Fire brigades at refineries, tank farms and chemical works must put water on fires that are too hot, or too likely to explode, for a crew. They need a tracked firefighting robot with a water cannon. It is steered by radio, drags its own hoses in, shows the operator what lies ahead and survives the heat radiated by the fire. A pressed stop button must stop all movement and shut off the water.

The maker is a specialist who sells through dealers. They repair the robot in a small workshop, so wearing parts should be standard trade items.

| Subject | Target or limit |
|---|---|
| Output | 150 a year |
| Works cost | under 40,000 euros |
| Doors to pass | 1,000 mm clear width |
| Length; height when travelling | at most 1,900 mm; 1,550 mm |
| Mass without load | at most 800 kg |
| Clearance under the body, at its lowest | 100 mm |
| Speed | 1.5 m/s |
| Slope, with 100 kg on the deck | 30° |
| Pull on level ground, for two full hoses | 3 kN |
| Water at the cannon | 80 L/s at 1.0 MPa |
| Supply | two 80 mm hoses, up to 1.2 MPa, snap couplings to GB 12514.3 |
| Throw | 90 m |
| Aim | 80° to each side; 10° below level to 80° up |
| Camera height when looking out | at least 1.5 m |
| Work on one charge | 5 h |
| Surroundings | explosive gas, group IIB, to IEC 60079; IP65 |

## Design

**What the jet, the slope and the gas demand**

- Recoil: 1.0 MPa drives water at √(2 × 10⁶/1,000) = 44.7 m/s, and 80 kg/s × 44.7 = 3.6 kN. A level nozzle is 1.0 m above the floor.
- Slope: 880 kg on 30° needs 264 N·m at each sprocket (drive radius 122.5 mm), or 287 N·m with 5% rolling resistance.
- Wheels: if the loaded robot stands on its two rear wheel stations, each carries 4.3 kN.
- Gas: a bay must contain an explosion of about 0.67 MPa, tested at 1.0 MPa.

**Decisions**

1. **Limit the recoil instead of outweighing it.** The centre of mass is about 365 mm ahead of the rear wheels. Even ballasted to 800 kg, the robot resists 800 × 9.81 × 0.365 = 2.9 kN·m, and the full level jet brings 3.6 kN·m. A ground stay would hold, but would have to be lifted before every move. So a self-acting pressure-reducing valve stands in the main pipe. The control board sets it from elevation and slope: 0.43 MPa with the jet level, 1.0 MPa from 45° up. Level recoil falls to 3.6 × 0.43 = 1.55 kN. The price is throw.

2. **A low hull between the tracks, with the water above it.** Hoses enter at the rear, where they trail. A DN100 pipe crosses over the hull, so no water passes through a bay. Batteries lie forward, motors aft.

3. **Flameproof bays, not purged ones.** Purging needs an air supply for five hours. Flameproof bays need only plate, ribs and long joints. Each lid has 24 M12 studs and a flat joint of at least 28.6 mm outside its O-ring, 9.1 mm of it inside the stud holes; 25 mm in all is required. At 1.0 MPa the larger lid pushes with 0.492 × 0.337 m² × 1.0 MPa = 166 kN, or 6.9 kN a stud. Each track shaft leaves through a 29 mm flamepath with 0.235 mm of play.

4. **Three shocks for four wheels a side.** Rigid wheels would put the load on whichever one meets a stone. Trailing levers carry the three wheels from the rear. The third shock stands between its lever and the front wheel's arm, so those two balance each other and a fourth shock is saved. With 4.3 kN on a fully raised rear wheel its shock needs 4.3 × 179/139 = 5.5 kN; the rear spring gives 120 N/mm × 40 mm = 4.8 kN, and the lever's buffered stop takes the rest. The rear wheel and the sprocket are 191 mm apart and their radii add up to 187 mm, so they overlap when the wheel rises. The wheels are therefore double and straddle the sprocket.

5. **A ball joint for elevation.** A second pair of swivel elbows would turn the water twice more. The ball costs a strong fork: 1.2 MPa on 148 mm pushes it out with 20.6 kN, shared by two trunnions.

6. **One worm drive, used twice.** Pan and elevation share case, worm, motor and hand knob. The worm locks itself, so the jet cannot turn the cannon, and the knob works without power.

7. **A lifting mast.** The head reaches 99 mm above the tilt axis. A fixed camera at 1,500 mm would make the robot 1,599 mm high, over the limit. The mast rises 400 mm.

8. **Its own cooling spray.** A deflector nozzle over the deck is fed from ahead of the main valve, so it works with the jet shut.

**Effort on each axis** (needs marked * are estimates)

| Axis | Needs | Drive gives | Carried by |
|---|---|---|---|
| Track | 287 N·m | 9.55 × 31.5 × 0.94 = 283; 585 peak | reducer for 600 N·m; two 30209 bearings; 70 MPa torsion beside the key seat in the 40 mm shaft tail at peak |
| Pan | 35 N·m* on a 30° side slope, plus seals | 100 N·m | two 71818 bearings; spigot at 24 MPa under 3.6 kN level |
| Elevation | 37 N·m* of weight, plus seal | 100 N·m | needle bushes; trunnions at 145 MPa |
| Mast lift | 28 kg*, 275 N | 500 N | two 19 mm rods, Tr16x4 screw |
| Camera pan, tilt | under 2 N·m*, plus seals | 8 N·m each | hollow worm units |
| Nozzle sleeve | seal friction, to be measured | 500 N | sliding fit on the nozzle body |
| Main valve | moved by water | 0.1 MPa × 8,495 mm² = 850 N | its own piston |

**Making 150 a year**

- Hull, ribs, lids, side plates, levers: laser-cut S235 and S355, folded where needed and welded. This needs no special dies, only corners that a brake can reach and holes that locate the parts.
- Pins, axles, bosses, hubs, cartridges: turned steel. Lever bores are finished after welding.
- Sprockets: laser-cut C45, hardened.
- Waterway: 304 pipe, plate and turned parts, welded.
- Ball, drum, ring, nozzle: turned 6061, anodised. Worm cases: milled 6061.
- Trunk and fork: investment-cast A356, milled at their seats. Their curved shapes are hard to weld up, and a die-casting tool would not pay.
- Shell and tower skin: 1.9 mm DC01, flat facets with straight folds.
- Camera head: turned and welded 304, polished.
- Mast guide and track skids: acetal. Tyres and bumper: moulded rubber.
- Bought: tracks, shocks, motors, reducers, batteries, valves, couplings, worm wheels, bearings, cameras, lamps.

**Cables**

Leads leave the bays through flameproof glands in the hull's top, none through the lid, and run under the shell. Three leads hang in a loop up to the turning drum, long enough for the whole pan. The camera's leads loop from under the tower's top plate to the carriage and rise inside the mast. The stop button breaks the supply to every drive: brakes fall in, both water valves shut and video stays alive.

**Assembly and service**

1. Weld and paint the hull; bolt on the side plates.
2. Lift the drives in through the belly; fit cartridges, arms, shocks, wheels and tracks.
3. Close the belly hatch; fit drivers, batteries and tray; close the lid.
4. Lower in the pipework, then the tower, then the shell over both.
5. Fit the fore deck, cannon and camera.

For service, four screws and a plug free the fore deck, which draws forward off the battery lid. Six free the tower's back. The idler slides back 36 mm to release a track.

**Check against the brief**

- Output: not shown. No process needs large tools, but the hours for 150 a year have to be worked out.
- Works cost: not costed; parts and hours must be priced before release. Served by folded plate, the shared worm drive, three shocks a side and only two castings.
- Doors: met, 916 mm over the skirt screws.
- Length and height: met, 1,700 and 1,390 mm, with the mast down and the jet level.
- Mass: to be weighed; the pieces as drawn come to about 780 kg without cables, 34 kg of it for the thicker plates and the ribs of the bays. That leaves 20 kg for cables and the stiffening still asked for below, which have to be added up.
- Clearance: met. 145 mm under the hatch studs, 109 mm with all wheels fully up.
- Speed: met on level ground, but only at the motor's top speed: 0.77 m × 3,800 rpm/(31.5 × 60) = 1.55 m/s. At its rated 3,000 rpm it is 1.2 m/s.
- Slope: narrowly missed at the drives' rated torque. Their 283 N·m, against 287, carry 880 × 283/287 = 868 kg with the load, 12 kg less than reckoned here. The peak of 585 N·m takes the robot up; how long the motors can hold 287 before they grow too hot is to be tested, and so is the grip. To meet the slope at rated torque, each motor needs 287/(31.5 × 0.94) = 9.7 N·m instead of 9.55. Whether a load on the rear mounting holes, behind the rear wheels, tips the climbing robot backward has to be worked out.
- Deck load: met at rest. On the rear mounting holes it puts, with the shell, about 480 N on each rear outrigger, 80 MPa; a 3 g jolt makes 240 MPa, over the 225 MPa yield of S235 this thick, so these outriggers must become thicker or be of S355.
- Pull: the drives give 4.2 kN after rolling resistance; grip on wet floors to be tested.
- Water: missed below 45°, where the recoil limit cuts it, to 80 × √0.43 = 52 L/s with the jet level. From 45° up to be tested: the nozzle's 2,150 mm² gap passes 80 L/s at 37 m/s.
- Supply: met at the two size 80 couplings and their check valves, rated 1.6 MPa; the strength of collector, trunk and fork at 1.2 MPa isn't shown and must be calculated.
- Throw: missed. The recoil limit leaves an estimated 72 to 80 m. Does the buyer accept this, and the smaller flow below 45°, or should the robot get ground stays behind and at its sides, which have to be worked out for the full recoil and lifted before every move?
- Aim: met, ±93° and −15° to +90°.
- Camera height: met, 1,687 mm.
- Five hours: to be tested. 2 × 48 V × 55 Ah = 5.3 kWh allows a mean of 1.06 kW.
- Gas: joint lengths met at the lids and shafts; strength missed on paper at the hull's sides and at the rims beside the lids. The dowel that pierces each side of the battery bay would leave too short a joint, so a weld closes its hole from inside. In the 1.0 MPa test flat lids of 12.7 mm would reach about 0.43 × 1.0 × (374/12.7)² = 370 MPa at their surface, above even the 355 MPa yield of S355; they are 15.88 mm thick, of that steel, and reach 240 MPa. The motor bay's roof, 421 mm wide, would reach 440 MPa at 12.7 mm; of the same plate as the lids it reaches about 0.4 × 1.0 × (421/15.88)² = 280 MPa. The battery bay's 9.53 mm floor, just as wide, would reach 780 MPa by itself. Four S355 ribs under it, 38 mm deep and 105 mm apart, each carry 1.0 × 105 × 421²/8 = 2.33 kN·m; with their strip of floor they have a section modulus of 8,660 mm³, which makes 270 MPa. The bulkhead and the hull's rear wall, 240 mm high, would reach about 0.48 × 1.0 × (240/9.53)² = 304 MPa at 9.53 mm, above the 235 MPa yield of S235. The bulkhead is 12.7 mm thick and reaches 171 MPa; an upright rib halves the rear wall, which reaches about 0.36 × 1.0 × (210/9.53)² = 175 MPa. On the motor bay's roof and rear wall the added metal lies inside, as the pipework stands less than 3 mm off both. The sides, which by themselves reach about 0.5 × 1.0 × (240/9.53)² = 317 MPa, have to be worked out together with their side plates. The rims need ribs or thicker plate. Behind the belly hatch each stud pulls with 6.63 kN on 60 mm of the S235 floor, 32.5 mm from the rear wall; with the pressure on the rim itself this makes about (6,630 × 32.5 + 60 × 54.5²/2)/908 = 335 MPa. Along the hatch's sides it is (6,630 × 23.5 + 60 × 45.5²/2)/908 = 240 MPa, also above yield. Behind the battery lid the glands leave 14 mm of roof in every 34 mm; held by the bulkhead alone, it would reach about (3,910 × 61 + 34 × 83²/2)/588 = 605 MPa. The cameras and their drives, tail lamps and some sensors still need explosion protection: versions certified for group IIB, which may enlarge the camera head. None of the changes that this list still asks for is in the model that follows, and those for gas hold up its release.
- IP65: to be tested.
- Heat of the fire: not shown. The buyer must name the heat flux; then the temperatures of shell, tracks and batteries under the spray can be reckoned and tested.
- Wearing parts: partly missed. Tracks, shocks and bearings are trade items; tyres, sprockets, track skids, the mast guide and the bronze bushes of levers, arms and mast carriage are made to drawing and need trade replacements.
- Radio, view and stop: drawn; range, picture and stopping distance to be tested.

Other weak spots stay open: the side plates at the pivot welds, an estimated 250 to 310 MPa at 3 g against a yield of 355, whose fatigue life must be worked out before release; no sprung track tensioner, so the track's slack over the wheels' travel must be checked too; and an unused inlet, which leaks a little through its pressure-relief hole and needs a blank cap.

design.py (build123d, millimetres) builds the pieces and their assembly, and ends with product, the parts list, where each made piece names the folder of its shop programs. Part 1 of 5:

FILE: design.py
"""Tracked firefighting robot: welded hull on sprung rubber tracks, electric water monitor, camera on a lifting mast."""

import math
from collections import defaultdict
from contextlib import contextmanager

from build123d import *


# ---- Stock gauges and threads
THIN, SHEET, P2, P3, P5, P6, P8, P10, P13, P16, P19 = 1.21, 1.9, 2.28, 3.04, 4.76, 6.35, 7.94, 9.53, 12.7, 15.88, 19.05
PITCH = {3: 0.5, 4: 0.7, 5: 0.8, 6: 1, 8: 1.25, 10: 1.5, 12: 1.75, 16: 2, 20: 2.5}
CLEAR = {3: 3.4, 4: 4.5, 5: 5.5, 6: 6.6, 8: 9, 10: 11, 12: 13.5, 16: 18}
RUN, TIGHT, SEAT, WELD_GAP = 0.06, 0.06, 0.02, 0.3  # play of a running fit, grip of a bush and of a bearing's outer ring, play of a welded spigot
STUD_COLLAR, STUD_CLEAR = {5: (6.5, 1), 6: (14, 2.5), 8: (9, 2.5), 12: (14, 4)}, {5: 7, 8: 10, 12: 15}  # weld studs, which leave the sealed bays unpierced; M6 has a contact flange for the earth
FLANGE_NUT = {5: (11.8, 7.1), 6: (14.2, 9.1), 8: (17.9, 11.1), 12: (26, 16.1)}  # locknuts DIN 6926: flange, height; each stud stands three pitches or more out of its nut

# ---- Hull
HULL_HALF, BELLY, HULL_TOP, TOP_HALF = 220, 185, 450, 270
HULL_REAR, CHIN_X, HULL_NOSE, CHIN_Z, BULKHEAD_X = 186, 1270, 1365, 330, 725
HULL_BEND = 16
INSIDE, FLOOR, CEILING = HULL_HALF - P10, BELLY + P10, HULL_TOP - P16
BAYS = {"motor": (482.5, 465), "battery": (1077.5, 485)}  # middle and length of the openings in the belly and in the top
BAY_WIDTH, FLAMEPATH, LID_SCREW_OUT = 330, 35, 22
LID_STUD, LID_STUD_LENGTH, LID_STUDS, LID_STUD_PITCH = 12, 40, (8, 4), 60  # along each side and each end, they hold a lid against an explosion in its bay
SEAL_OUT, SEAL_CORD, SEAL_GROOVE, SEAL_DEPTH, BAY_CORNER = 3.5, 3, 3.8, 2.4, 20  # a lid's flamepath lies unbroken outside its O-ring
GLAND_THREAD = 20
GLAND_ROWS, GLAND_FROM, GLAND_PITCH, MAINS_GLAND = (752, 784), 53, 17, (290, -120)  # behind the battery lid, which no cable ties down
TOP_GLANDS = {name: (GLAND_ROWS[k % 2], side * (GLAND_FROM + k * GLAND_PITCH)) for side, first, names in (
    (-1, 0, ("lift", "stop", "long antenna", "main switch", "camera", "video", "probe", "tail", "short antenna")),
    (1, 2, ("spray", "pressure", "pan", "sleeve", "elevation", "valve", "nose"))) for k, name in enumerate(names, first)}
PHASES_Y, BRAKE_Y, BULKHEAD_Z = (72, 104, 136), 168, 406  # each phase of a track motor has a lead and a gland of its own
BULKHEAD_GLANDS = [(s * y, BULKHEAD_Z) for y in (40, *PHASES_Y, BRAKE_Y) for s in (-1, 1)] + [(0, BULKHEAD_Z)]
HANDLE_Y, HANDLE_SPAN, HANDLE_HEIGHT = 130, 120, 45
RAILS_X, BATTERY_HOLES_Y, RAIL_TOP = (850, 1240), (-152, -78, 78, 152), FLOOR + P13
CHARGER_X, CHARGER_HOLES, FAN_X, FAN_Z, FAN_HOLES, TOW_EYE_X = 540, (180, 90), 690, 300, 82.5, 150  # on the belly hatch
HULL_EARTH, DECK_EARTH = (330, -30), (110, -290)
BELLY_RIBS_X, BELLY_RIB, REAR_RIB = (840, 945, 1050, 1155), 38, 40  # places and depths of the ribs that hold floor and rear wall against an explosion; none reaches below the hatch's studs

# ---- Running gear; points are (x, z)
TRACK_Y, TRACK_WIDTH, CARCASS, TREAD, LUGS, CORD_LINE = 378, 150, 25, 10, 41, 15.5
WHEEL_D, RIM_D, WHEEL_WIDTH, TYRE_WIDTH = 140, 124, 90, 26
AXLE_Z, FIRST_WHEEL_X, WHEEL_PITCH = 105, 338, 290
ROAD_WHEELS = [(FIRST_WHEEL_X + k * WHEEL_PITCH, AXLE_Z) for k in range(4)]
SPROCKET, SPROCKET_SEAT, SPROCKET_TIP, SPROCKET_TEETH = (290, 290), 107, 117, 11
IDLER = (1262, SPROCKET[1] + SPROCKET_SEAT - WHEEL_D / 2)  # here the cord line is 41 x 70 long
LEVER_WHEEL, LEVER_EYE = (-162, -100), (61, 126)  # from the pivot
PIVOTS = [(x - LEVER_WHEEL[0], z - LEVER_WHEEL[1]) for x, z in ROAD_WHEELS[:3]]
ARM_WHEEL = (WHEEL_PITCH + LEVER_WHEEL[0], LEVER_WHEEL[1])
SHOCK, SHOCK_SLOPE, BOGIE_SLOPE, SHOCK_Y, EYE_WIDTH, EYE_D, SHOCK_POST_D = 190, -31, -73, 308, 20, 14, 28
SPRING_FROM, SPRING_TO, SPRING_D = 48, 168, 48
SPRING, REAR_SPRING = (7.5, 7), (8.5, 7)  # wire and turns; the rear wheels take the climb and the recoil
REBOUND, LEVER_BUMP, ARM_BUMP = 4, 12, 14  # one wheel on its stop closes its shock by 29
SHOCK_GLAND, SHOCK_STROKE = 108, 30  # when both wheels of the bogie rise, the buffer takes over: at 3 g the shock closes 31, and its spring has 730 MPa, 940 with Wahl's factor
STOP_RADIUS, LEVER_STOP, ARM_STOP, BUFFER_D, STOP_D, STOP_LOBE = 92, 60, 5, 32, 20, 30
PLATE_Y, CARTRIDGE_Y = HULL_HALF + P13, HULL_HALF + P10  # outer face of a side plate, and the zero of the sprocket's shaft
PLATE_REAR, PLATE_FRONT, PLATE_TOP, PLATE_WAIST = 400, 1350, 392, 262
PIN_HEAD, PIN_ROOT, PIN_HEEL = 50, 2, 30  # a pivot's head goes through the plate: its diameter, the root face and the small end of its weld bevel
PIN_D, BUSH_D, BOSS_D, BOSS_RIM, BUSH_FLANGE, BUSH_LENGTH, END_PLAY = 35, 42, 54, 45, 2, 18, 0.25
ARM_BOSS, LEVER_BOSS, BOSS_LAND, BOGIE_COLLAR = 57, 50, 3.3, 2.5
BELL_D, BELL_BORE, GREASE_WAY, CAP_SCREWS = 70, 58, 11, 23  # a lever's boss reaches over that of the front arm
ARM_BOSS_Y = PLATE_Y + BOGIE_COLLAR + END_PLAY + BUSH_FLANGE
LEVER_BOSS_Y = ARM_BOSS_Y + ARM_BOSS + 2 * BUSH_FLANGE + END_PLAY
PIN_END_Y = LEVER_BOSS_Y + LEVER_BOSS + BUSH_FLANGE + END_PLAY
ARM_Y, LEVER_Y = ARM_BOSS_Y + BOSS_LAND, SHOCK_Y - SPRING_D / 2 - 1 - P16  # inner faces
BELL = LEVER_BOSS_Y - LEVER_Y + BOSS_LAND
LEVER_GREASE_Y, ARM_GREASE_Y = LEVER_BOSS_Y + LEVER_BOSS / 2, ARM_BOSS_Y + ARM_BOSS - BUSH_LENGTH - 2  # between the bushes
WHEEL_Y, WHEEL_DISH, BEARING_IN = TRACK_Y - WHEEL_WIDTH / 2, 4, 12
AXLE_SPIGOT, SHOCK_SPIGOT = 25, 20
AXLE_END_Y, EYE_END_Y = WHEEL_Y + WHEEL_WIDTH - BEARING_IN - 1, SHOCK_Y + EYE_WIDTH / 2 + END_PLAY  # shoulders behind the nuts
PLATE_SCREWS = [(x + dx, z + dz) for x, z in PIVOTS for dx, dz in ((20, 157), (-62, -6), (62, -6))][:-1] + [(1250, 220)]  # over and close beside each pivot; the last clears the front arm
SKID_POSTS, SKID_ENDS, SKID_LOW, SKID_TOP, SKID_SPIGOT = [(x - 30, 354) for x, _ in PIVOTS], (425, 1130), 360, 384, 14  # under the top run of the track
SKID_Y, SKID_END_Y = TRACK_Y - P13 / 2, TRACK_Y + P13 / 2 + END_PLAY
PLATE_DOWEL, SLIDE_SCREWS, SLIDE_HALF, SLIDE_BACK, SLIDE_FORWARD = (1150, 362), 42, 50, 36, 10  # slid back, the idler lets the track's horns pass
JACK_X, JACK_OUT, SLIDE_LUG_X = 1326, P16 + 12, IDLER[0] + 30  # the tensioning nut faces forward, clear of track and levers
CARTRIDGE_SPIGOT, CARTRIDGE_PCD, CARTRIDGE_SEAL, CARTRIDGE_D, CARTRIDGE_FACE = 100, 135, 155.8, 170, 3
SPROCKET_PCD, SPROCKET_PILOT = 90, 70
CONE_INNER, CONE_OUTER, CONE_WIDTH = -2, 66, 20.75  # bearings 30209, from the shaft's zero
FLAMEPATH_BORE, CONE_ROOM = 45.25, 8  # between its bearings the shaft runs in a flamepath to IEC 60079-1, group IIB; room at each end for cage, grease and puller
HUB_FROM, HUB_FACE, HUB_TO, SHAFT_TAIL = 104, TRACK_Y - P13 / 2 - CARTRIDGE_Y, 162, -130
HUB_KEY, REDUCER_KEY = (14, 9, 50, 133), (12, 8, 80, -80)  # DIN 6885: width, height, length, middle
MOTOR_IN, MOTOR_FACE, MOTOR_SCREWS, DRIVE_RATIO = 76, 130, 102.5, 31.5

# ---- Battery bay
BATTERY_X, BATTERY_Y, BATTERY_SIZE, TRAY_Z = 1045, 115, (360, 184, 165), 380
TRAY_X, TRAY_SIZE, TRAY_TOP = 1058, (316, 316), TRAY_Z + P5  # it ends behind the plugs of the modules, which lie open under the lid
BATTERY_POSTS, BATTERY_REST = [(x, y) for x in (30, 155) for y in (-33, 33)], (-105, 0)  # the tray's screws are all ahead of the hood
SOCKET_SIZE, SOCKET_TOP, PLUG_HEIGHT, PLUG_TONGUE, LATCH_DROP = (24, 48, 40), 145, 30, (16, 38, 19), 12
SOCKET_X, BATTERY_PLUG_Z = (BATTERY_SIZE[0] + SOCKET_SIZE[0]) / 2, RAIL_TOP + SOCKET_TOP
TRAY_SCREWS = [(BATTERY_X + x, s * (BATTERY_Y + y)) for x, y in BATTERY_POSTS if y > 0 for s in (-1, 1)]
DRIVER, CONTACTOR, FUSE, BRANCH_FUSE, CONVERTER, RADIO = (150, 90, 46), (56, 50, 52), (70, 36, 30), (30, 20, 20), (110, 66, 34), (110, 80, 34)
PRECHARGE, INCLINOMETER = (50, 30, 25), (48, 48, 24)
TRAY_UNITS = [("Contactor", CONTACTOR, (1040, -60)), ("Main fuse", FUSE, (1150, -60)), ("Branch fuse", BRANCH_FUSE, (1120, -110)), ("Branch fuse", BRANCH_FUSE, (1180, -110)),
              ("Radio", RADIO, (985, 110)), ("Precharge unit", PRECHARGE, (1020, 0)), ("Inclinometer", INCLINOMETER, (950, 42))]
UNIT_EAR, COLD_PLATE, DRIVER_X, WALL_UNIT_Z = 7, 5, 790, FAN_Z  # drivers and converter lie against the hull's walls, away from the cells
ISOLATOR, ISOLATOR_NECK, ISOLATOR_Z = (70, 50), (22, 18), 395  # in the hull's nose: diameter and length of body and neck
PLUG_ROW = ("nose", "tail", "probe", "precharge", "contactor", "stop", "camera", "valve", "lift", "pan", "elevation", "sleeve")
PLUGS = {"supply": (-15, -64), "radio": (15, 66), "inclinometer": (45, 66), "right driver": (50, -50), "left driver": (50, 52), "fan": (50, 40), "pressure": (50, -38),  # sockets on the board
         "spray": (-37, 18), **{name: (-48, 12 * k - 66) for k, name in enumerate(PLUG_ROW)}}
BOARD_AT, BOARD_SIZE, BOARD_HOLES, BOARD_THICK, STANDOFF = (1135, 60), (140, 150), (130, 140), 1.6, 6

# ---- Pipework
SHIM = 2  # between collector and hull; chosen to suit the welded widths
INLET_Y, INLET_Z, INLET_THREAD, INLET_BORE, STUB_SPIGOT = 120, 275, 90, 70, 76
STUB_LENGTH, BARREL_LENGTH, COUPLING_LENGTH, INLET_SPIGOT, VALVE_LENGTH = 29.5, 177, 148, 28, 80
PIPE_THREAD, PIPE_THREAD_LENGTH, PUSH_RING, PUSH_STROKE = (87.884, 2.309), 20, (20, 92), 18  # G3 to ISO 228; ends of the coupling's push ring
RISER_X, RISER_PORT, COLLECTOR, COLLECTOR_WALL, COLLECTOR_HALF = 120, 104, (127, 101.6), P8, INSIDE - SHIM - P10
COLLECTOR_SCREWS = [(130, 362), (165, 362)]
PIPE_D, PIPE_WALL, ELBOW = 114.3, 3, 101.6  # DN100 pipe, short-radius elbows
PAN_X, DECK, FLANGE_D, FLANGE_PCD, GASKET = 825, 690, 220, 180, 1.5  # DN100 PN16
SEAT_Z = DECK - P19 - GASKET  # top of the monitor plate
PIPE_Z = SEAT_Z - P19 - ELBOW
WAFER, FLANGE_FLAT, PISTON_D, PISTON_LIFT = 120, 97, 104, 25  # pressure-reducing valve between flanges DN100 PN16
VALVE_X, VALVE_SEAT = PAN_X - ELBOW - P19 - WAFER / 2, WAFER / 2 - 10
FLANGE_X, PILOT_OUT = VALVE_X - WAFER / 2 - P19, (114, 195)
LEG_Y, LEG_FROM, LEG_TO, FOOT_SCREW_Y = 204, 671, 829, 250
LEG_SCREWS_X = (695, 750, 805)
DECK_POSTS = [(915, y) for y in (-95, 95)]
SPRAY_X, SPRAY_D, SPRAY_WALL, SPRAY_TUBE, SPRAY_TOP = 587, 63.5, 3, (DECK, 865), 915
SPRAY_BOSS_Z, SPRAY_BOSS_D, SPRAY_SEAT, SPRAY_WAY = PIPE_Z + FLANGE_FLAT, 57.15, 32, 10  # the boss stands on the flange before the water valve, and is the body of the spray valve
SPRAY_TURN, CAVITY_FACE, CAVITY_THREAD, CAVITY_STEP, CAVITY_DEEP, FEED_DEEP, CAGE_D, SPRAY_LIFT, COIL_END = 50, 24, 13, 30, 48.5, 13, 15, 5, 46  # that valve's cartridge
SPRAY_FOOT_Z, SPRAY_INLET = SPRAY_BOSS_Z + SPRAY_SEAT, (SPRAY_X - FLANGE_X - P19 / 2) / math.cos(math.radians(SPRAY_TURN))
DRAIN_THREAD, DRAIN_TAIL, DRAIN_TAPPED, DRAIN_ANGLE = (10, 1), 8, 10, -45  # behind each shut valve a drain valve lets the water out, against frost
CHECK_BLEED = 2  # a hole in each check valve relieves and vents the water before the shut valves

# ---- Monitor
DRUM_Z, DRUM_D, WORM_Z, CASE_HEIGHT, CASE_D, CASE_BORE, CASE_PCD = 729, 180, 854, 60, 144, 116, 130
CASE_BOTTOM, CASE_TOP = WORM_Z - CASE_HEIGHT / 2, WORM_Z + CASE_HEIGHT / 2
CASE_ANGLES, CASE_PILOT, PILOT_GROOVE, PILOT_HIGH, PILOT_DEEP = (30, 90, 150, 210, 330), 120, 106, 2, 2.5
PAN_BEARINGS_Z, PAN_SEAT, PAN_LAND, PAN_BORE, SPIGOT_TOP, PAN_SEAL_Z = (733, 811), 88, 87.5, 74, 900, 893  # angular-contact bearings, back to back
PAN_RANGE, PAN_STOP_RADIUS, GAUGE_Z = 93, 78, 709
MODULE, WHEEL_TEETH, WORM_D, BACKLASH, WHEEL_FACE = 2, 54, 24, 0.3, 18
LEAD, CENTRES, HELIX = math.pi * MODULE, (MODULE * WHEEL_TEETH + WORM_D) / 2, math.degrees(math.atan(MODULE / WORM_D))
WORM_THREAD, WORM_BEARING, BLOCK_HALF, KNOB_FROM, KNOB_END, WORM_TAIL = 22, 44, 64, 82, 124, 112  # from the worm's middle
MOTOR_SQUARE, CAP_PCD, TANG_SLOT = 44, 48, 5.1
WORM_SEAT, WORM_LEAD_IN = 35 - SEAT / 2, 1
WORM_SHIM = 0.5  # under the cap's spigot; chosen from 0.1 to 1 to leave the worm up to 0.1 of end play
PAN_WHEEL_HUB, PAN_KEY, TILT_KEY = (-30, 10), (8, 7, 32, WORM_Z - 12), (6, 6, 36, 50)
BALL, BALL_R, BALL_GAP, NECK_D, NECK_SEAT, NECK_THREAD, NECK_BORE = (930, 1000), 74, 0.35, 81, 76, 75, 66
BALL_WINDOW, BALL_LAP, BALL_SCREW_X, BALL_DIMPLE = -63, 6.5, 128, (6.5, 1.5)  # at the ends of the range its mouth still laps the seal; a set screw clocks it in the fork
SOCKET_SLOPE, RING_D, RING_BACK, RING_LIP, RING_PCD, RING_SINK, RING_GASKET, COLLAR = 37, 180, 34, 6, 166, 14, 1, 18
LUG_Y, LUG_R, TRUNNION_D, TRUNNION_BUSH, TRUNNION_PCD, TRUNNION_DEEP = 100, 20, 20, 26, 37, 19  # needle bushes HK2018
FORK_IN, FORK_OUT, FORK_WEB, FORK_SEAT, FORK_HUB, HUB_END_D, NECK_END = 102, 120, 30, 78, 141, 88, 166
FORK_CHEEK, ELEVATION_RANGE, TRUNK_PLUG = ((45, FORK_OUT), (132, 25)), (-15, 90), (852, -82, 1003)  # beyond both ends of the range the neck meets the ring's lip
POST, POST_D, POST_Y, WORM_SLOPE, CASE_BUSH = (852, 947), 34, 133, -60, 28
ELEVATION_Y, ELEVATION_SHAFT, ELEVATION_HUB = POST_Y + P10 + CASE_HEIGHT / 2, 22, (-24, 20)
PAN_WHEEL, ELEVATION_WHEEL = (101, PAN_WHEEL_HUB), (44, ELEVATION_HUB)  # diameter and ends of each hub
TRUNK_NECK, TRUNK_FLANGE, NECK_TOP = 104, 10, 945
TRUNK_ROWS = [((773, 903), (877, 903), 52), ((771, 925), (884, 909), 56), ((789, 978), (908, 910), 67), ((818, 1024), (928, 908), 79)]  # back, throat, half width
TRUNK_ROOM = [(53, -67, 73, 74), (72, -52, 69, 69), (95, -36, 63, 59), (120, -22, 55, 46), (143, -8, 40, 32), (156, 6, 27, 16)]  # behind the ball's centre: depth, low, high, half width
NOZZLE_D, NOZZLE_COLLAR, NOZZLE_END, SLEEVE_FROM, BUMPER_FROM, NOZZLE_TIP = 105, 205, 418, 276, 392, 453  # from the ball's centre
BUMPER_D, BUMPER_SEAT, SLEEVE_STROKE, NOZZLE_SEAL, BAFFLE_FROM = 178, 150, 25, 385, 403
ACTUATOR_Z, ACTUATOR_END, BRACKET_D, SLEEVE_POST_X, SLEEVE_FLAT = 96, 327, 128, 362, 61
POST_FOOT, POST_SCREWS, POST_SEAT = (38.1, 6), 27, 39  # the post is lined up on the rod, and then its two screws are tightened
NOZZLE_BORE, SPIDER_FROM = 90, 300  # the spider stands where the water is slowest
SPIDER_SEAT = SPIDER_FROM + P19
LEAD_D, LOOM_D, LOOM_CLAMP_Z = 6, 13, 790  # on the far side the three leads are clamped to the drum, and that of the sleeve to the elevation case too
CLAMP_WIDTH, CLAMP_TAB, CLAMP_WALL, CLAMP_REACH = 15, 1.6, 2.5, 11  # DIN 3016

# ---- Tower, lift and camera
TOWER_REAR, TOWER_FRONT, TOWER_HALF, TOWER_TOP, TOWER_ROUND = 282, 552, 110, 1085, 22
BRIDGE_FROM, BRIDGE_TO, BRIDGE_TOP, BRIDGE_SCREWS_X, TOWER_FOOT = 335, 548, 618, (365, 520), 26
MAST_X, MAST_D, MAST_WALL, MAST_PCD, PLUG, LIFT_STROKE = 442, 76.2, 3, 52, 6, 400
RODS, LEAD_SCREW, ROOF_SCREWS = [(-60, 80), (60, -80)], (60, 80), [(-60, -80)]  # from the mast
ROD_FOOT, STIRRUP, SLIDER, SLIDER_D, SLIDER_BUSH = 546, (76, 36), (-73, 36), 30, (25, 22)  # the sliders reach down through the bridge, so that they cannot cock
SLIDER_TUBE = (31.75, 22.23)  # outside and bore of the stock
CARRIAGE_Z, HEAD_PLATE_Z, GUIDE_D, SCREW_LEAD, NUT_PCD, LIFT_MOTOR_PCD = 623, TOWER_TOP - SHEET - P10, 88, 4, 38, 35
GUIDE_PCD, THRUST_BEARING, CABLE_EYE = 102, 4, (-77, 0)
BACK_SCREWS_Z, BACK_BAR = (720, 885, 1050), (700, 1070)
PROBE, PROBE_SCREWS = (388, 884), 52
CAMERA_Z, COLUMN_D, HEAD_Z, TILT_Z, DOME_Z, CAMERA_TOP = 1091, 128, 1216, 1287, 1366, 1386
COLUMN_FLOOR, HEAD_FLOOR, PAN_DRIVE_PCD, PAN_OUTPUT_PCD, DOME_THREAD = 14, 6, 104, 70, 118
COLUMN_SEAL = (120, 100, 8)  # lip seal on the head's collar
MAST_LEADS, HUB_D, HUB_NECK = 3.5, 34, 27  # the cables lie this far from the mast's axis; a hub is necked for a small weld
HOUSING_Y, HOUSING_D, HOUSING_HALF, END_CAP, TILT_SHAFT, HOUSING_HUB = 140, 114.3, {"right": 115, "left": 40}, 20, 20, 18
CAP_SEATS, CAP_SCREW_IN, CAP_ANGLES = (111, 109.5), 4.5, (75, 180, 285)  # three unevenly spaced screws, from the top, clock each cap
SEAT_DEPTHS, SEAT_ROUND = (1, 11, 19), 6.35  # from a housing's end to its mouth, to the O-ring's land and to the end of that land; the radius that leads the O-ring in
MOUTH_DEEP = SEAT_DEPTHS[1] - math.sqrt(SEAT_ROUND ** 2 - (SEAT_ROUND - (CAP_SEATS[0] - CAP_SEATS[1]) / 2) ** 2)
SHADE_UP, SHADE_FLAT, SHADE_HALF, SHADE_LOW, CAP_D = 65, 30, 64, 26, 116
LAMP_X, LAMP_Z = 50, 1157

# ---- Shell: corners of its inner face, (x, z)
SKIRT_Y, SKIRT_LOW, CREASE_Z, DECK_IN, DECK_HALF = 453, 452, 510, DECK - SHEET, 353
TAIL = [(41, SKIRT_LOW), (2, CREASE_Z), (2, 557), (41, DECK_IN)]
CHEEK_X, HOOD_X, HOOD_HALF, HOOD_FOOT = 595, 944, 200, (1057, 594)
WING, KINK, NOSE_TOP, NOSE_LOW, CREASE_X, NOSE_CREASE_Z = (685, 595), (870, 581), (1398, 615), (1373, SKIRT_LOW), 854, 556
SHELL_BEND, HOOD_LAP = 2.5, 14
OUTRIGGERS_X, OUTRIGGER_FROM, OUTRIGGER_SCREWS_Y = (317, 580, 843, 1106), 215, (232, 256)
SLOTS, FIRST_SLOT, SLOT_PITCH, SLOT_Z, SLOT_SIZE = 20, 88, 66, 476, (32, 5)
BRACKETS_X, BRACKET_HOLE, PANEL_GAP = (890, 1366), 52, 1  # the fore deck is held by the screws in the flanks
WING_SCREWS, SOUND_HOLES = [(730, 394), (846, 398)], [(175, 619), (220, 619), (265, 619)]
ANTENNA_X, ANTENNA_Y, LEAD_HOLES = 252, 210, [(PAN_X + x, 155) for x in (-60, -30, 0, 30)]
DECK_SCREWS = [(x, s * 335) for x in (60, 135, 275) for s in (-1, 1)]
# Units that are held in a panel by a lock nut: bezel diameter, bezel height, thread, length behind the bezel
PANEL_UNITS = {"Head lamp": (92, 7, 72, 50), "Obstacle sensor": (38, 4, 30, 45), "Fire thermometer": (28, 4, 22, 45), "Tail lamp": (34, 7, 22, 30),
               "Stop button": (44, 6, 22, 45), "Main switch": (40, 9, 30, 55), "Charging socket": (46, 12, 30, 40), "Long antenna": (26, 6, 16, 20), "Short antenna": (26, 6, 16, 20)}
NOSE_UNITS = [("Head lamp", -320, 540), ("Head lamp", 320, 540), ("Obstacle sensor", -150, 540), ("Obstacle sensor", 150, 540), ("Fire thermometer", 0, 540)]  # y, z
TAIL_UNITS = [("Tail lamp", -385, 533), ("Tail lamp", 385, 533), ("Charging socket", -320, 655), ("Main switch", 250, 630), ("Stop button", 130, 630)]

X, Y, Z = Vector(1, 0, 0), Vector(0, 1, 0), Vector(0, 0, 1)


# ======================================================================== Drawing aids
def polar(radius, angle, centre=(0, 0)):
    return (centre[0] + radius * math.cos(math.radians(angle)), centre[1] + radius * math.sin(math.radians(angle)))


def shift(point, by):
    return (point[0] + by[0], point[1] + by[1])


def ring_of(pcd, count, start=0):
    return [polar(pcd / 2, start + 360 * k / count) for k in range(count)]


def square_of(length, width=None):
    return [(i * length / 2, j * (width or length) / 2) for i in (-1, 1) for j in (-1, 1)]


def frame(origin, z=Z, x=None):
    return Location(Plane(origin, x_dir=x, z_dir=z))


def on_level(points, z, way=Z):
    return [frame((*p, z), way, X) for p in points]


def section(*points):
    """Half section of a round piece, from corners (diameter, z). A third size is a chamfer; ("R", radius) between two corners is an arc."""
    corners, arcs = [], {}
    plain = [p for p in points if p[0] != "R"]
    spots = [Vector(p[0] / 2, 0, p[1]) for p in plain]
    k = 0
    for p in points:
        if p[0] == "R":
            arcs[len(corners) - 1] = p[1]
            continue
        here, neighbours = spots[k], (spots[k - 1], spots[(k + 1) % len(spots)])
        corners += [here + (n - here).normalized() * p[2] for n in neighbours] if len(p) > 2 else [here]
        k += 1
    edges = []
    for k, (a, b) in enumerate(zip(corners, corners[1:] + corners[:1])):
        if k in arcs:
            sag = math.copysign(abs(arcs[k]) - math.sqrt(arcs[k] ** 2 - (b - a).length ** 2 / 4), arcs[k])
            edges.append(Edge.make_three_point_arc(a, (a + b) / 2 + Y.cross(b - a).normalized() * sag, b))
        else:
            edges.append(Edge.make_line(a, b))
    return Face(Wire(edges))


def sleeve(outer, bore, start, end, edge=0):
    """Half section of a plain ring, with a chamfer on its outer edges."""
    lead = (edge,) if edge else ()
    return section((bore, start), (outer, start, *lead), (outer, end, *lead), (bore, end))


def outline(*points):
    """A flat face from corners (x, y); a third size rounds that corner."""
    face = Face(Wire.make_polygon([(p[0], p[1], 0) for p in points]))
    for p in points:
        if len(p) > 2:
            face = face.fillet_2d(p[2], [face.vertices().sort_by_distance((p[0], p[1], 0))[0]])
    return face if face.normal_at().Z > 0 else -face


def wrap(*circles):
    """The edges of a band laid round circles (centre, radius), clockwise."""
    spans = []
    for (a, ra), (b, rb) in zip(circles, circles[1:] + circles[:1]):
        side = math.degrees(math.atan2(b[1] - a[1], b[0] - a[0]) + math.acos((ra - rb) / math.dist(a, b)))
        spans.append((polar(ra, side, a), polar(rb, side, b), side))
    edges = []
    for k, (start, end, side) in enumerate(spans):
        (centre, radius), following = circles[(k + 1) % len(circles)], spans[(k + 1) % len(spans)]
        edges += [Edge.make_line(start, end), Edge.make_three_point_arc(end, polar(radius, side - (side - following[2]) % 360 / 2, centre), following[0])]
    return edges


def web(*circles):
    """The flat face inside such a band."""
    face = Face(Wire(wrap(*circles)))
    return face if face.normal_at().Z > 0 else -face


def bent(thickness, radius, *points):
    """Section of a bent strip. The corners lie on its right-hand face; radius is the inner one."""
    spots = [Vector(*p) for p in points]
    ways = [(b - a).normalized() for a, b in zip(spots, spots[1:])]
    lefts = [Z.cross(w) for w in ways]
    right, left = [tuple(points[0])], [tuple(spots[0] + lefts[0] * thickness)[:2]]
    for k in range(1, len(spots) - 1):
        turns_left = ways[k - 1].cross(ways[k]).Z > 0
        mitre = (lefts[k - 1] + lefts[k]) * (thickness / (1 + lefts[k - 1].dot(lefts[k])))
        right.append((*points[k], radius + thickness * turns_left))
        left.append((*tuple(spots[k] + mitre)[:2], radius + thickness * (not turns_left)))
    return outline(*right, tuple(points[-1]), tuple(spots[-1] + lefts[-1] * thickness)[:2], *left[::-1])


def folded(facets, thickness, radius, inside):
    """Folded sheet from the corners of its inner faces. Facets that share an edge are joined by a bend, with a relief at each end."""
    facets = [[Vector(p) for p in facet] for facet in facets]
    faces = [Face(Wire.make_polygon(facet)) for facet in facets]
    normals = [f.normal_at() * math.copysign(1, f.normal_at().dot(f.center() - Vector(inside))) for f in faces]
    moved, bends = [{} for _ in facets], []
    for i, j in [(i, j) for i in range(len(facets)) for j in range(i)]:
        shared = [(m, n) for m, p in enumerate(facets[i]) for n, q in enumerate(facets[j]) if (p - q).length < 1e-6]
        if len(shared) != 2:
            continue
        a, b = (facets[i][m] for m, _ in shared)
        along, angle = (b - a).normalized(), normals[i].get_angle(normals[j])
        into = {k: along.cross(normals[k]) * (1 if faces[k].is_inside((a + b) / 2 + along.cross(normals[k])) else -1) for k in (i, j)}
        convex = into[j].dot(normals[i]) < 0
        setback = (radius + thickness * (not convex)) * math.tan(math.radians(angle / 2))
        for k, (first, second) in zip((i, j), zip(*shared)):
            for own, other, way in ((first, second, along), (second, first, -along)):
                moved[k][own] = (facets[k][own] + way * (1 + setback) + into[k] * setback, other)
        start, end = moved[i][shared[0][0]][0], moved[i][shared[1][0]][0]
        edge_face = Face(Wire.make_polygon([start, end, end + normals[i] * thickness, start + normals[i] * thickness]))
        bends.append(Solid.revolve(edge_face, angle, Axis(start + normals[i] * (-radius if convex else radius + thickness), normals[i].cross(normals[j]))))
    plates = []
    for facet, changes, normal in zip(facets, moved, normals):
        corners = []
        for k, point in enumerate(facet):
            if k not in changes:
                corners.append(point)
                continue
            leads_in = changes[k][1] == (k + 1) % len(facet)
            side = facet[k - 1] if leads_in else facet[(k + 1) % len(facet)]
            corners += [point + (side - point).normalized() * 6, changes[k][0]][::1 if leads_in else -1]
        plates.append(Solid.extrude(Face(Wire.make_polygon(corners)), normal * thickness))
    return plates[0].fuse(*plates[1:], *bends, tol=1e-4)


def drill(places, d, depth):
    """Flat-bottomed or through holes; each place's z points out of the metal."""
    add([place * Solid.make_cylinder(d / 2, depth, Plane((0, 0, -depth))) for place in places], mode=Mode.SUBTRACT)


def drill_blind(places, d, depth):
    """Holes that end in the drill's point."""
    hole = Solid.revolve(section((0, 0), (d, 0), (d, -depth), (0, -depth - 0.3 * d)), 360, Axis.Z)
    add([place * hole for place in places], mode=Mode.SUBTRACT)


def tap(places, d, depth):
    """Blind tapped holes: the thread, the core hole beyond it and the drill's point."""
    core, end = d - PITCH[d], -depth - 2.5 * PITCH[d]
    hole = Solid.revolve(section((0, 0), (d, 0), (d, -depth), (core, -depth), (core, end), (0, end - 0.3 * core)), 360, Axis.Z)
    add([place * hole for place in places], mode=Mode.SUBTRACT)


def key_seat(d, key):
    """A seat of the key's own size, sunk on the +x side of a shaft to the depth of DIN 6885."""
    width, height, length, middle = key
    seat = web(((-(length - width) / 2, 0), width / 2), (((length - width) / 2, 0), width / 2))
    extrude(frame((key_floor(d, key), 0, middle), X, Z) * seat, amount=height, mode=Mode.SUBTRACT)


def key_floor(d, key):
    return d / 2 - {6: 3.5, 7: 4, 8: 5, 9: 5.5}[key[1]]


def keyway_top(d, key):
    return key_floor(d, key) + key[1] + 0.3


def keyway(d, key, start, end):
    add(Solid.make_box(keyway_top(d, key), key[0], end - start, Plane((0, -key[0] / 2, start))), mode=Mode.SUBTRACT)


def block(x0, x1, y0, y1, z0, z1, mode=Mode.ADD):
    add(Solid.make_box(x1 - x0, y1 - y0, z1 - z0, Plane((x0, y0, z0))), mode=mode)


def rod(d, start, end, mode=Mode.ADD):
    way = Vector(end) - Vector(start)
    add(Solid.make_cylinder(d / 2, way.length, Plane(start, z_dir=way)), mode=mode)


def holes(points, d):
    """Round holes in the sketch being drawn."""
    add([Pos(*p) * Face(Wire.make_circle(d / 2)) for p in points], mode=Mode.SUBTRACT)


# ======================================================================== Hull: drawn flat in (x, z) where a plate stands upright
def lid_screws(bay):
    half_length, half_width = BAYS[bay][1] / 2 + LID_SCREW_OUT, BAY_WIDTH / 2 + LID_SCREW_OUT
    along, across = ([(k - (count - 1) / 2) * LID_STUD_PITCH for k in range(count)] for count in LID_STUDS)
    return [(x, s * half_width) for x in along for s in (-1, 1)] + [(s * half_length, y) for y in across for s in (-1, 1)]


def slide_screws():
    return [shift(IDLER, ((SLIDE_FORWARD - SLIDE_BACK) / 2, s * SLIDE_SCREWS)) for s in (-1, 1)]


def cartridge_screws():
    return [shift(SPROCKET, p) for p in ring_of(CARTRIDGE_PCD, 6)]


def make_hull_side():
    with BuildPart() as part:
        with BuildSketch():
            add(outline((50, CEILING), (98, 350), (HULL_REAR + 4, BELLY), (CHIN_X, BELLY, HULL_BEND + P10), (HULL_NOSE, CHIN_Z, HULL_BEND + P10), (HULL_NOSE, CEILING)))
            holes([SPROCKET], CARTRIDGE_SPIGOT + 0.3)
            holes(cartridge_screws() + COLLECTOR_SCREWS, CLEAR[10])
            holes([PLATE_DOWEL], 8)
        extrude(amount=P10)
    return part.part


ISOLATOR_SEAT = frame((HULL_NOSE, 0, ISOLATOR_Z), X, Y)


def hull_tub_blank():
    with BuildPart() as part:
        extrude(Plane.XZ * bent(P10, HULL_BEND, (HULL_REAR, CEILING), (HULL_REAR, BELLY), (CHIN_X, BELLY), (HULL_NOSE, CHIN_Z), (HULL_NOSE, CEILING)), amount=INSIDE, both=True)
        with BuildSketch(Plane.XY.offset(BELLY)):  # the drives go in from below
            with Locations((BAYS["motor"][0], 0)):
                RectangleRounded(BAYS["motor"][1], BAY_WIDTH, BAY_CORNER)
        extrude(amount=P10, mode=Mode.SUBTRACT)
    return part.part


def make_hull_tub():
    with BuildPart() as part:
        add(hull_tub_blank())
        drill([ISOLATOR_SEAT], ISOLATOR_NECK[0], P10)
    return part.part


def make_bulkhead():  # drawn in (y, z)
    with BuildPart() as part:
        with BuildSketch():
            add(outline((-INSIDE, FLOOR), (INSIDE, FLOOR), (INSIDE, CEILING), (-INSIDE, CEILING)))
            holes(BULKHEAD_GLANDS, GLAND_THREAD)
        extrude(amount=P13)
    return part.part


def make_hull_top():
    with BuildPart() as part:
        with BuildSketch():
            add(outline((HULL_REAR, -TOP_HALF, 10), (HULL_NOSE, -TOP_HALF, 10), (HULL_NOSE, TOP_HALF, 10), (HULL_REAR, TOP_HALF, 10)))
            with Locations((BAYS["battery"][0], 0)):
                RectangleRounded(BAYS["battery"][1], BAY_WIDTH, BAY_CORNER, mode=Mode.SUBTRACT)
            holes([MAINS_GLAND, *TOP_GLANDS.values()], GLAND_THREAD)
            holes([(x, s * y) for x in OUTRIGGERS_X for y in OUTRIGGER_SCREWS_Y for s in (-1, 1)], 8)
            holes([(x, s * FOOT_SCREW_Y) for x in LEG_SCREWS_X + BRIDGE_SCREWS_X for s in (-1, 1)], 12)
        extrude(amount=P16)
    return part.part


def seal_band(bay, width):
    """The run of a lid's O-ring, as a flat band."""
    with BuildSketch() as band:
        for out, mode in ((SEAL_OUT + width / 2, Mode.ADD), (SEAL_OUT - width / 2, Mode.SUBTRACT)):
            RectangleRounded(BAYS[bay][1] + 2 * out, BAY_WIDTH + 2 * out, BAY_CORNER + out, mode=mode)
    return band.sketch


def lid(bay):
    with BuildPart() as part:
        with BuildSketch():
            RectangleRounded(BAYS[bay][1] + 2 * FLAMEPATH - 2, BAY_WIDTH + 2 * FLAMEPATH, 15)
            holes(lid_screws(bay), STUD_CLEAR[LID_STUD])
        extrude(amount=P16)
        extrude(seal_band(bay, SEAL_GROOVE), amount=SEAL_DEPTH, mode=Mode.SUBTRACT)
    return part.part


def make_belly_hatch():
    eye = TOW_EYE_X - BAYS["motor"][0]
    with BuildPart() as part:
        add(lid("motor"))
        with BuildSketch():
            add(web(((eye, 0), 36), ((eye + 70, 35), 10), ((eye + 70, -35), 10)))
            holes([(eye, 0)], 36)
            holes(lid_screws("motor"), STUD_CLEAR[LID_STUD])
        extrude(amount=P16)
    return part.part


def make_battery_lid():
    return lid("battery")


def make_lid_handle():
    half = HANDLE_SPAN / 2
    with BuildPart() as part:
        with BuildLine() as bow:
            FilletPolyline((-half, 0, 0), (-half, 0, HANDLE_HEIGHT), (half, 0, HANDLE_HEIGHT), (half, 0, 0), radius=15)
        sweep(Pos(-half, 0) * Face(Wire.make_circle(6)), path=bow.line)
    return part.part


def lid_seal(bay):
    with BuildPart() as part:
        with BuildSketch():
            add(seal_band(bay, SEAL_CORD))
        extrude(amount=SEAL_CORD / 2, both=True)
        fillet(part.edges().group_by(Axis.Z)[0] + part.edges().group_by(Axis.Z)[-1], SEAL_CORD / 2 - 0.1)
    return part.part


def make_floor_rail():
    with BuildPart() as part:
        with BuildSketch():
            RectangleRounded(30, 360, 4)
            holes([(0, y) for y in BATTERY_HOLES_Y], 8)
        extrude(amount=P13)
    return part.part


def make_belly_rib():  # drawn in (y, z); its ends reach under the hull's sides
    half = HULL_HALF - 1
    with BuildPart() as part:
        extrude(outline((-half, -BELLY_RIB, 15), (half, -BELLY_RIB, 15), (half, 0), (-half, 0)), amount=P16)
    return part.part


def make_rear_rib():  # stands between the drives, cut clear of the tub's bend
    height, cut = CEILING - FLOOR, HULL_BEND + 1
    with BuildPart() as part:
        extrude(outline((cut, 0), (REAR_RIB, 0), (REAR_RIB, height), (0, height), (0, cut)), amount=P16)
    return part.part


def make_fan_bracket():  # drawn in (y, z)
    with BuildPart() as part:
        with BuildSketch():
            add(outline((-54, BELLY), (54, BELLY), (54, FAN_Z + 54, 8), (-54, FAN_Z + 54, 8)))
            holes([(0, FAN_Z)], 88)
            holes([shift(p, (0, FAN_Z)) for p in square_of(FAN_HOLES)], 4)
        extrude(amount=P5)
    return part.part


# ======================================================================== Suspension
LEVER_POST = polar(SHOCK, SHOCK_SLOPE, LEVER_EYE)  # lower eyes of the shocks, from a pivot
ARM_EYE = polar(SHOCK, BOGIE_SLOPE, LEVER_EYE)
SHOCK_POSTS = [shift(p, LEVER_POST) for p in PIVOTS[:2]]
LEVER_STOPS, ARM_STOP_AT = [polar(STOP_RADIUS, LEVER_STOP, p) for p in PIVOTS], polar(STOP_RADIUS, ARM_STOP, PIVOTS[2])


def make_side_plate():  # cut away between the pivots, where it carries little
    lobes = [corner for x, z in PIVOTS for corner in ((x - 85, BELLY, 20), (x, z - 45, 40), (x + 85, BELLY, 20))]
    waists = [corner for x, _ in PIVOTS[:2] for corner in ((x + 60, PLATE_TOP, 15), (x + 105, PLATE_WAIST, 30), (x + 185, PLATE_WAIST, 30), (x + 230, PLATE_TOP, 15))]
    with BuildPart() as part:
        with BuildSketch():
            add(outline((PLATE_REAR, PLATE_TOP, 15), (PLATE_REAR, BELLY, 10), *lobes, (CHIN_X, BELLY, 25), (PLATE_FRONT, 308, 25), (PLATE_FRONT, PLATE_TOP, 15), *waists[::-1]))
            holes(PLATE_SCREWS + slide_screws(), STUD_CLEAR[12])
            holes([PLATE_DOWEL], 8)
            holes(PIVOTS, PIN_HEAD + WELD_GAP)
            holes(SHOCK_POSTS, SHOCK_SPIGOT + WELD_GAP)
            holes(SKID_POSTS, SKID_SPIGOT + WELD_GAP)
            holes(LEVER_STOPS + [ARM_STOP_AT], STOP_D + WELD_GAP)
        extrude(amount=P13)
    return part.part


PIN_LENGTH, LEVER_COLLAR = PIN_END_Y - PLATE_Y, LEVER_BOSS_Y - BUSH_FLANGE - END_PLAY - PLATE_Y


def pivot_blank(collar):  # butt-welded from behind: the weld fills the bevel and is ground flush; a sealing run goes round the collar
    heel = 0.5 - P13
    with BuildPart() as part:
        revolve(section((0, heel), (PIN_HEEL, heel), (PIN_HEAD, -PIN_ROOT), (PIN_HEAD, 0), (BOSS_D, 0), (BOSS_D, collar, 0.5), (PIN_D - RUN, collar), (PIN_D - RUN, PIN_LENGTH, 1), (0, PIN_LENGTH)), Axis.Z)
    return part.part


def grease_ports(stations):
    return [frame((PIN_D / 2, 0, y - PLATE_Y), X) for y in stations]


def grease_depth(stations):
    return PIN_END_Y - min(stations) + 3


def pivot(collar, stations):  # drilled from its end, and across to each boss, for the grease
    with BuildPart() as part:
        add(pivot_blank(collar))
        drill_blind([Pos(0, 0, PIN_LENGTH)], GREASE_WAY, grease_depth(stations))
        drill(grease_ports(stations), 4, PIN_D / 2)
        tap(on_level(ring_of(CAP_SCREWS, 3), PIN_LENGTH), 6, 12)
    return part.part


def make_pivot_pin():
    return pivot(LEVER_COLLAR, [LEVER_GREASE_Y])


def make_bogie_pin():
    return pivot(BOGIE_COLLAR, [LEVER_GREASE_Y, ARM_GREASE_Y])


def make_pivot_cap():
    with BuildPart() as part:
        with BuildSketch():
            Circle(BOSS_D / 2)
            holes([(0, 0)], 6)
            holes(ring_of(CAP_SCREWS, 3), CLEAR[6])
        extrude(amount=P6)
    return part.part


def make_end_washer():
    with BuildPart() as part:
        with BuildSketch():
            Circle(27)
            holes([(0, 0)], CLEAR[12])
        extrude(amount=P6)
    return part.part


def stop_pin(arm_y):
    start = arm_y - PLATE_Y
    with BuildPart() as part:
        revolve(section((0, -6), (STOP_D, -6, 0.5), (STOP_D, 0), (BUFFER_D, 0), (BUFFER_D, start, 0.5), (STOP_D, start), (STOP_D, start + P16, 1), (0, start + P16)), Axis.Z)
    return part.part


def make_lever_stop():
    return stop_pin(LEVER_Y)


def make_arm_stop():
    return stop_pin(ARM_Y)


def eye_pin(spigot, depth, shank, seat, end):
    """A welded post with a journal, and a shoulder behind its M10 nut."""
    with BuildPart() as part:
        revolve(section((0, -depth), (spigot, -depth, 0.5), (spigot, 0), (shank, 0), (shank, seat, 0.5), (EYE_D - RUN, seat), (EYE_D - RUN, end), (7.8, end),
                        (7.8, end + 2.5), (10, end + 2.5), (10, end + 17, 1), (0, end + 17)), Axis.Z)
    return part.part


def shock_pin(face_y, depth):
    return eye_pin(SHOCK_SPIGOT, depth, SHOCK_POST_D, SHOCK_Y - EYE_WIDTH / 2 - END_PLAY - face_y, EYE_END_Y - face_y)


def make_skid_post():
    return eye_pin(SKID_SPIGOT, 6, P19, SKID_Y - PLATE_Y, SKID_END_Y - PLATE_Y)


def make_track_skid():  # between the horns; when the wheels rise, the slack top run rides on it with its cores, 50 over the shocks
    rear, front = SKID_ENDS
    with BuildPart() as part:
        with BuildSketch():
            add(outline((rear, SKID_LOW, 3), (front, SKID_LOW, 3), (front, SKID_LOW + 8, 3), (front - 45, SKID_TOP, 60), (rear + 45, SKID_TOP, 60), (rear, SKID_LOW + 8, 3)))
            with Locations(*SKID_POSTS):
                SlotOverall(46, 40)
            holes(SKID_POSTS[1:2], EYE_D + 0.3)
            with Locations(*SKID_POSTS[::2]):  # room to grow when it is warm
                SlotCenterToCenter(5, EYE_D + 0.3, mode=Mode.SUBTRACT)
        extrude(amount=P13)
    return part.part


def make_shock_post():
    return shock_pin(PLATE_Y, 6)


def make_lever_pin():
    return shock_pin(LEVER_Y + P16, P13)


def make_arm_pin():
    return shock_pin(ARM_Y + P16, P13)


def stop_slot(start, end):
    """The curved slot in which a buffer rides; it meets the ends at these angles."""
    spare = math.degrees(1 / STOP_RADIUS)
    with BuildSketch() as slot:
        SlotArc(Edge.make_circle(STOP_RADIUS, start_angle=start + spare, end_angle=end - spare), BUFFER_D + 2)
    return slot.sketch


def make_lever():
    with BuildPart() as part:
        with BuildSketch():
            add(web(((2, -4), 38), (LEVER_WHEEL, 24)))  # set low, to pass the post of the next shock
            add(web(((0, 0), BOSS_RIM), (polar(STOP_RADIUS, LEVER_STOP + LEVER_BUMP), STOP_LOBE), (LEVER_EYE, 22), (polar(STOP_RADIUS, LEVER_STOP - REBOUND), STOP_LOBE)))
            add(stop_slot(LEVER_STOP - REBOUND, LEVER_STOP + LEVER_BUMP), mode=Mode.SUBTRACT)
            holes([(0, 0)], BELL_D + WELD_GAP)
            holes([LEVER_WHEEL], AXLE_SPIGOT + WELD_GAP)
            holes([LEVER_EYE], SHOCK_SPIGOT + WELD_GAP)
        extrude(amount=P16)
    return part.part


def make_front_arm():
    with BuildPart() as part:
        with BuildSketch():
            add(web(((0, 0), BOSS_RIM), (polar(STOP_RADIUS, ARM_STOP + REBOUND), STOP_LOBE), (ARM_WHEEL, 24)))
            add(stop_slot(ARM_STOP - ARM_BUMP, ARM_STOP + REBOUND), mode=Mode.SUBTRACT)
            holes([(0, 0)], BOSS_D + WELD_GAP)
            holes([ARM_WHEEL], AXLE_SPIGOT + WELD_GAP)
            holes([ARM_EYE], SHOCK_SPIGOT + WELD_GAP)
        extrude(amount=P16)
    return part.part


def make_lever_boss(stock=0):
    bore = BUSH_D - 2 * stock
    with BuildPart() as part:
        revolve(section((bore, 0, 0.5 + stock), (BELL_BORE, 0), (BELL_BORE, -BELL, 0.5), (BELL_D, -BELL, 0.5), (BELL_D, 6), (BOSS_D, 16), (BOSS_D, LEVER_BOSS, 0.5), (bore, LEVER_BOSS, 0.5 + stock)), Axis.Z)
    return part.part


def make_arm_boss(stock=0):
    bore = BUSH_D - 2 * stock
    with BuildPart() as part:
        revolve(section((bore, 0, 0.5 + stock), (BOSS_D, 0, 0.5), (BOSS_D, ARM_BOSS, 0.5), (bore, ARM_BOSS, 0.5 + stock)), Axis.Z)
    return part.part


def flanged_bush(pin, outer, flange, thickness, length):
    """Its flange stands on z = 0; the body goes down. The bore is left larger by what it closes when pressed in."""
    bore = pin + 0.05
    with BuildPart() as part:
        revolve(section((bore, thickness - length, 0.3), (outer + TIGHT, thickness - length, 0.6), (outer + TIGHT, 0), (flange, 0), (flange, thickness), (bore, thickness, 0.5)), Axis.Z)
    return part.part


def make_pivot_bush():  # an O-ring round its flange keeps the grease in and the grit out
    return flanged_bush(PIN_D, BUSH_D, 46, BUSH_FLANGE, BUSH_LENGTH)


def axle(face_y, shank=33):
    seat, end = WHEEL_Y + BEARING_IN - face_y, AXLE_END_Y - face_y
    step = [(shank, seat - 2, 1), (33, seat - 2)] * (shank > 33)  # only the inner ring meets the shoulder
    with BuildPart() as part:
        revolve(section((0, -P13), (AXLE_SPIGOT, -P13, 0.5), (AXLE_SPIGOT, 0), (shank, 0), *step, (33, seat, 0.5), (25, seat), (25, end, 0.6), (16.5, end),
                        (16.5, end + 4), (20, end + 4), (20, end + 27, 1.5), (0, end + 27)), Axis.Z)
    return part.part


def make_lever_axle():
    return axle(LEVER_Y + P16)


def make_arm_axle():
    return axle(ARM_Y + P16)


def make_idler_axle():
    return axle(PLATE_Y + P16, shank=42)

def make_idler_slide():
    with BuildPart() as part:
        with BuildSketch():
            RectangleRounded(2 * SLIDE_HALF, 2 * SLIDE_SCREWS + 40, 10)
            holes([(0, 0)], AXLE_SPIGOT + WELD_GAP)
            with Locations((0, -SLIDE_SCREWS), (0, SLIDE_SCREWS)):
                SlotCenterToCenter(SLIDE_BACK + SLIDE_FORWARD, CLEAR[12], mode=Mode.SUBTRACT)
        extrude(amount=P16)
    return part.part


def lug(reach, hole):
    with BuildPart() as part:
        with BuildSketch():
            add(outline((-20, 0), (20, 0), (20, reach + 14, 8), (-20, reach + 14, 8)))
            holes([(0, reach)], hole)
        extrude(amount=P16)
    return part.part


def make_jack_lug():
    return lug(JACK_OUT, CLEAR[12])


def make_slide_lug():
    return lug(JACK_OUT - P16, 12)


def make_wheel_hub():  # seats for two bearings 6205
    inner = [(34, BEARING_IN + 16), (44, BEARING_IN + 16), (44, BEARING_IN + 15), (52 - SEAT, BEARING_IN + 15), (52 - SEAT, WHEEL_DISH, 0.6), (108, WHEEL_DISH), (114, 0)]
    outer = [(RIM_D, 0, 0.5), (RIM_D, TYRE_WIDTH), (66, TYRE_WIDTH), (66, 36), (46, 36)]
    with BuildPart() as part:
        revolve(section(*inner, *outer, *[(p[0], WHEEL_WIDTH - p[1], *p[2:]) for p in (inner + outer)[::-1]]), Axis.Z)
    return part.part


def make_tyre():
    with BuildPart() as part:
        revolve(sleeve(WHEEL_D, RIM_D + 0.1, 0, TYRE_WIDTH), Axis.Z)
        fillet(part.edges().filter_by(GeomType.CIRCLE).group_by(SortBy.RADIUS)[-1], 3)
    return part.part


def make_wheel_spacer():
    with BuildPart() as part:
        revolve(sleeve(31, 25.4, 0, WHEEL_WIDTH - 2 * (BEARING_IN + 15), 0.3), Axis.Z)
    return part.part


def make_hub_cap():
    with BuildPart() as part:
        revolve(section((46, -7), (52 + TIGHT, -7, 0.6), (52 + TIGHT, 0), (75, 0), (75, 14), ("R", 8), (59, 22), (0, 22), (0, 19), (46, 19)), Axis.Z)
    return part.part


def make_shock_body():
    with BuildPart() as part:
        revolve(section((0, 9), (18, 9), (18, 13), (30, 17), (30, SPRING_FROM - 9), (46, SPRING_FROM - 9, 1), (46, SPRING_FROM), (30, SPRING_FROM), (30, SHOCK_GLAND, 1), (10.1, SHOCK_GLAND), (10.1, 100), (24, 100), (24, 20), (0, 20)), Axis.Z)
        rod(26, (-EYE_WIDTH / 2, 0, 0), (EYE_WIDTH / 2, 0, 0))
        rod(EYE_D, (-EYE_WIDTH, 0, 0), (EYE_WIDTH, 0, 0), Mode.SUBTRACT)
    return part.part


def make_shock_rod():
    with BuildPart() as part:
        revolve(section((0, 75), (23.9, 75), (23.9, 85), (10, 85), (10, SPRING_TO), (46, SPRING_TO), (46, SPRING_TO + 4), (18, SPRING_TO + 8), (18, SHOCK - 9), (0, SHOCK - 9)), Axis.Z)
        rod(26, (-EYE_WIDTH / 2, 0, SHOCK), (EYE_WIDTH / 2, 0, SHOCK))
        rod(EYE_D, (-EYE_WIDTH, 0, SHOCK), (EYE_WIDTH, 0, SHOCK), Mode.SUBTRACT)
    return part.part


def make_shock_buffer():  # on the rod, inside the spring
    nose = SHOCK_GLAND + SHOCK_STROKE
    with BuildPart() as part:
        revolve(section((10, nose), (24, nose, 1), (28, SPRING_TO), (10, SPRING_TO)), Axis.Z)
    return part.part


def shock_spring(wire, turns):
    height = SPRING_TO - SPRING_FROM - wire
    with BuildPart() as part:
        coil = Edge.make_helix(height / turns, height, (SPRING_D - wire) / 2, center=(0, 0, wire / 2))
        sweep(Face(Wire.make_circle(wire / 2, Plane(coil @ 0, z_dir=coil % 0))), path=coil, is_frenet=True)
    return part.part


# ======================================================================== Track and its drive
def track_wheels(out):
    return [(SPROCKET, SPROCKET_SEAT + out)] + [(p, WHEEL_D / 2 + out) for p in (IDLER, ROAD_WHEELS[3], ROAD_WHEELS[0])]


def track_stations(phase):
    """A place on the track's inner face for each pitch, with y pointing outward."""
    edges = wrap(*track_wheels(CORD_LINE))
    pitch, places = sum(e.length for e in edges) / LUGS, []
    for k in range(LUGS):
        run, index = (k + phase) * pitch, 0
        while run > edges[index].length:
            run, index = run - edges[index].length, index + 1
        edge = edges[index]
        places.append(frame(edge @ (run / edge.length), Z, edge % (run / edge.length)) * Pos(0, -CORD_LINE))
    return places


def make_track():
    def row(phase, *corners):
        return [place * outline(*corners) for place in track_stations(phase)]

    half, rim = TRACK_WIDTH / 2, web(*track_wheels(CARCASS + TREAD))
    with BuildPart() as part:
        extrude(web(*track_wheels(CARCASS)) - web(*track_wheels(0)), amount=half, both=True, dir=Z)
        for side, phase in ((1, 0.5), (-1, 0)):  # staggered tread bars
            bars = [rim & bar for bar in row(phase, (-22, CARCASS - 5), (22, CARCASS - 5), (14, CARCASS + TREAD + 2), (-14, CARCASS + TREAD + 2))]
            extrude([Pos(0, 0, 3 * side) * bar.faces()[0] for bar in bars], amount=half - 3, dir=Z * side)
        for side in (1, -1):  # guide horns
            extrude([Pos(0, 0, 8.5 * side) * horn for horn in row(0.5, (-17, 2), (17, 2), (6, -22), (-6, -22))], amount=9, dir=Z * side)
        extrude(row(0.5, (-13, 2), (13, 2), (7, -10), (-7, -10)), amount=8.5, both=True, dir=Z)  # steel cores, which the teeth push
        extrude(row(0, (-20, -4), (20, -4), (16, 12), (-16, 12)), amount=8, both=True, dir=Z, mode=Mode.SUBTRACT)
    return part.part


def make_sprocket():
    gullet = outline((SPROCKET_SEAT - 10.2, -9, 4), (SPROCKET_TIP + 4, -21.5), (SPROCKET_TIP + 4, 21.5), (SPROCKET_SEAT - 10.2, 9, 4))  # flanks of 27 degrees, like those of the cores
    with BuildPart() as part:
        with BuildSketch():
            Circle(SPROCKET_TIP)
            with PolarLocations(0, SPROCKET_TEETH, start_angle=90 + 180 / SPROCKET_TEETH):
                add(gullet, mode=Mode.SUBTRACT)
            holes([(0, 0)], SPROCKET_PILOT + 0.2)
            holes(ring_of(SPROCKET_PCD, 6), CLEAR[10])
        extrude(amount=P13)
    return part.part


def make_sprocket_hub():
    with BuildPart() as part:
        revolve(section((45, HUB_FROM, 0.5), (SPROCKET_PILOT, HUB_FROM, 1), (SPROCKET_PILOT, HUB_FACE - 14), (110, HUB_FACE - 14, 1), (110, HUB_FACE, 0.5), (SPROCKET_PILOT, HUB_FACE),
                        (SPROCKET_PILOT, HUB_TO, 1), (45, HUB_TO, 0.5)), Axis.Z)
        keyway(45, HUB_KEY, HUB_FROM, HUB_TO)
        drill(on_level(ring_of(SPROCKET_PCD, 6), HUB_FACE), 10, 14)
    return part.part


def make_drive_shaft():
    collar, thread = CONE_OUTER + CONE_WIDTH, CONE_INNER - 13
    with BuildPart() as part:
        revolve(section((0, SHAFT_TAIL), (40 - 0.02, SHAFT_TAIL, 1), (40 - 0.02, thread), (45, thread, 1), (45, CONE_INNER - 2), (42.5, CONE_INNER - 2), (42.5, CONE_INNER + 1), (45.015, CONE_INNER + 1),
                        (45.015, collar), (55, collar, 1), (55, HUB_FROM, 1), (45 - 0.02, HUB_FROM), (45 - 0.02, HUB_TO - 1, 1), (0, HUB_TO - 1)), Axis.Z)
        key_seat(45, HUB_KEY)
        key_seat(40, REDUCER_KEY)
        tap([Pos(0, 0, HUB_TO - 1)], 12, 22)
    return part.part
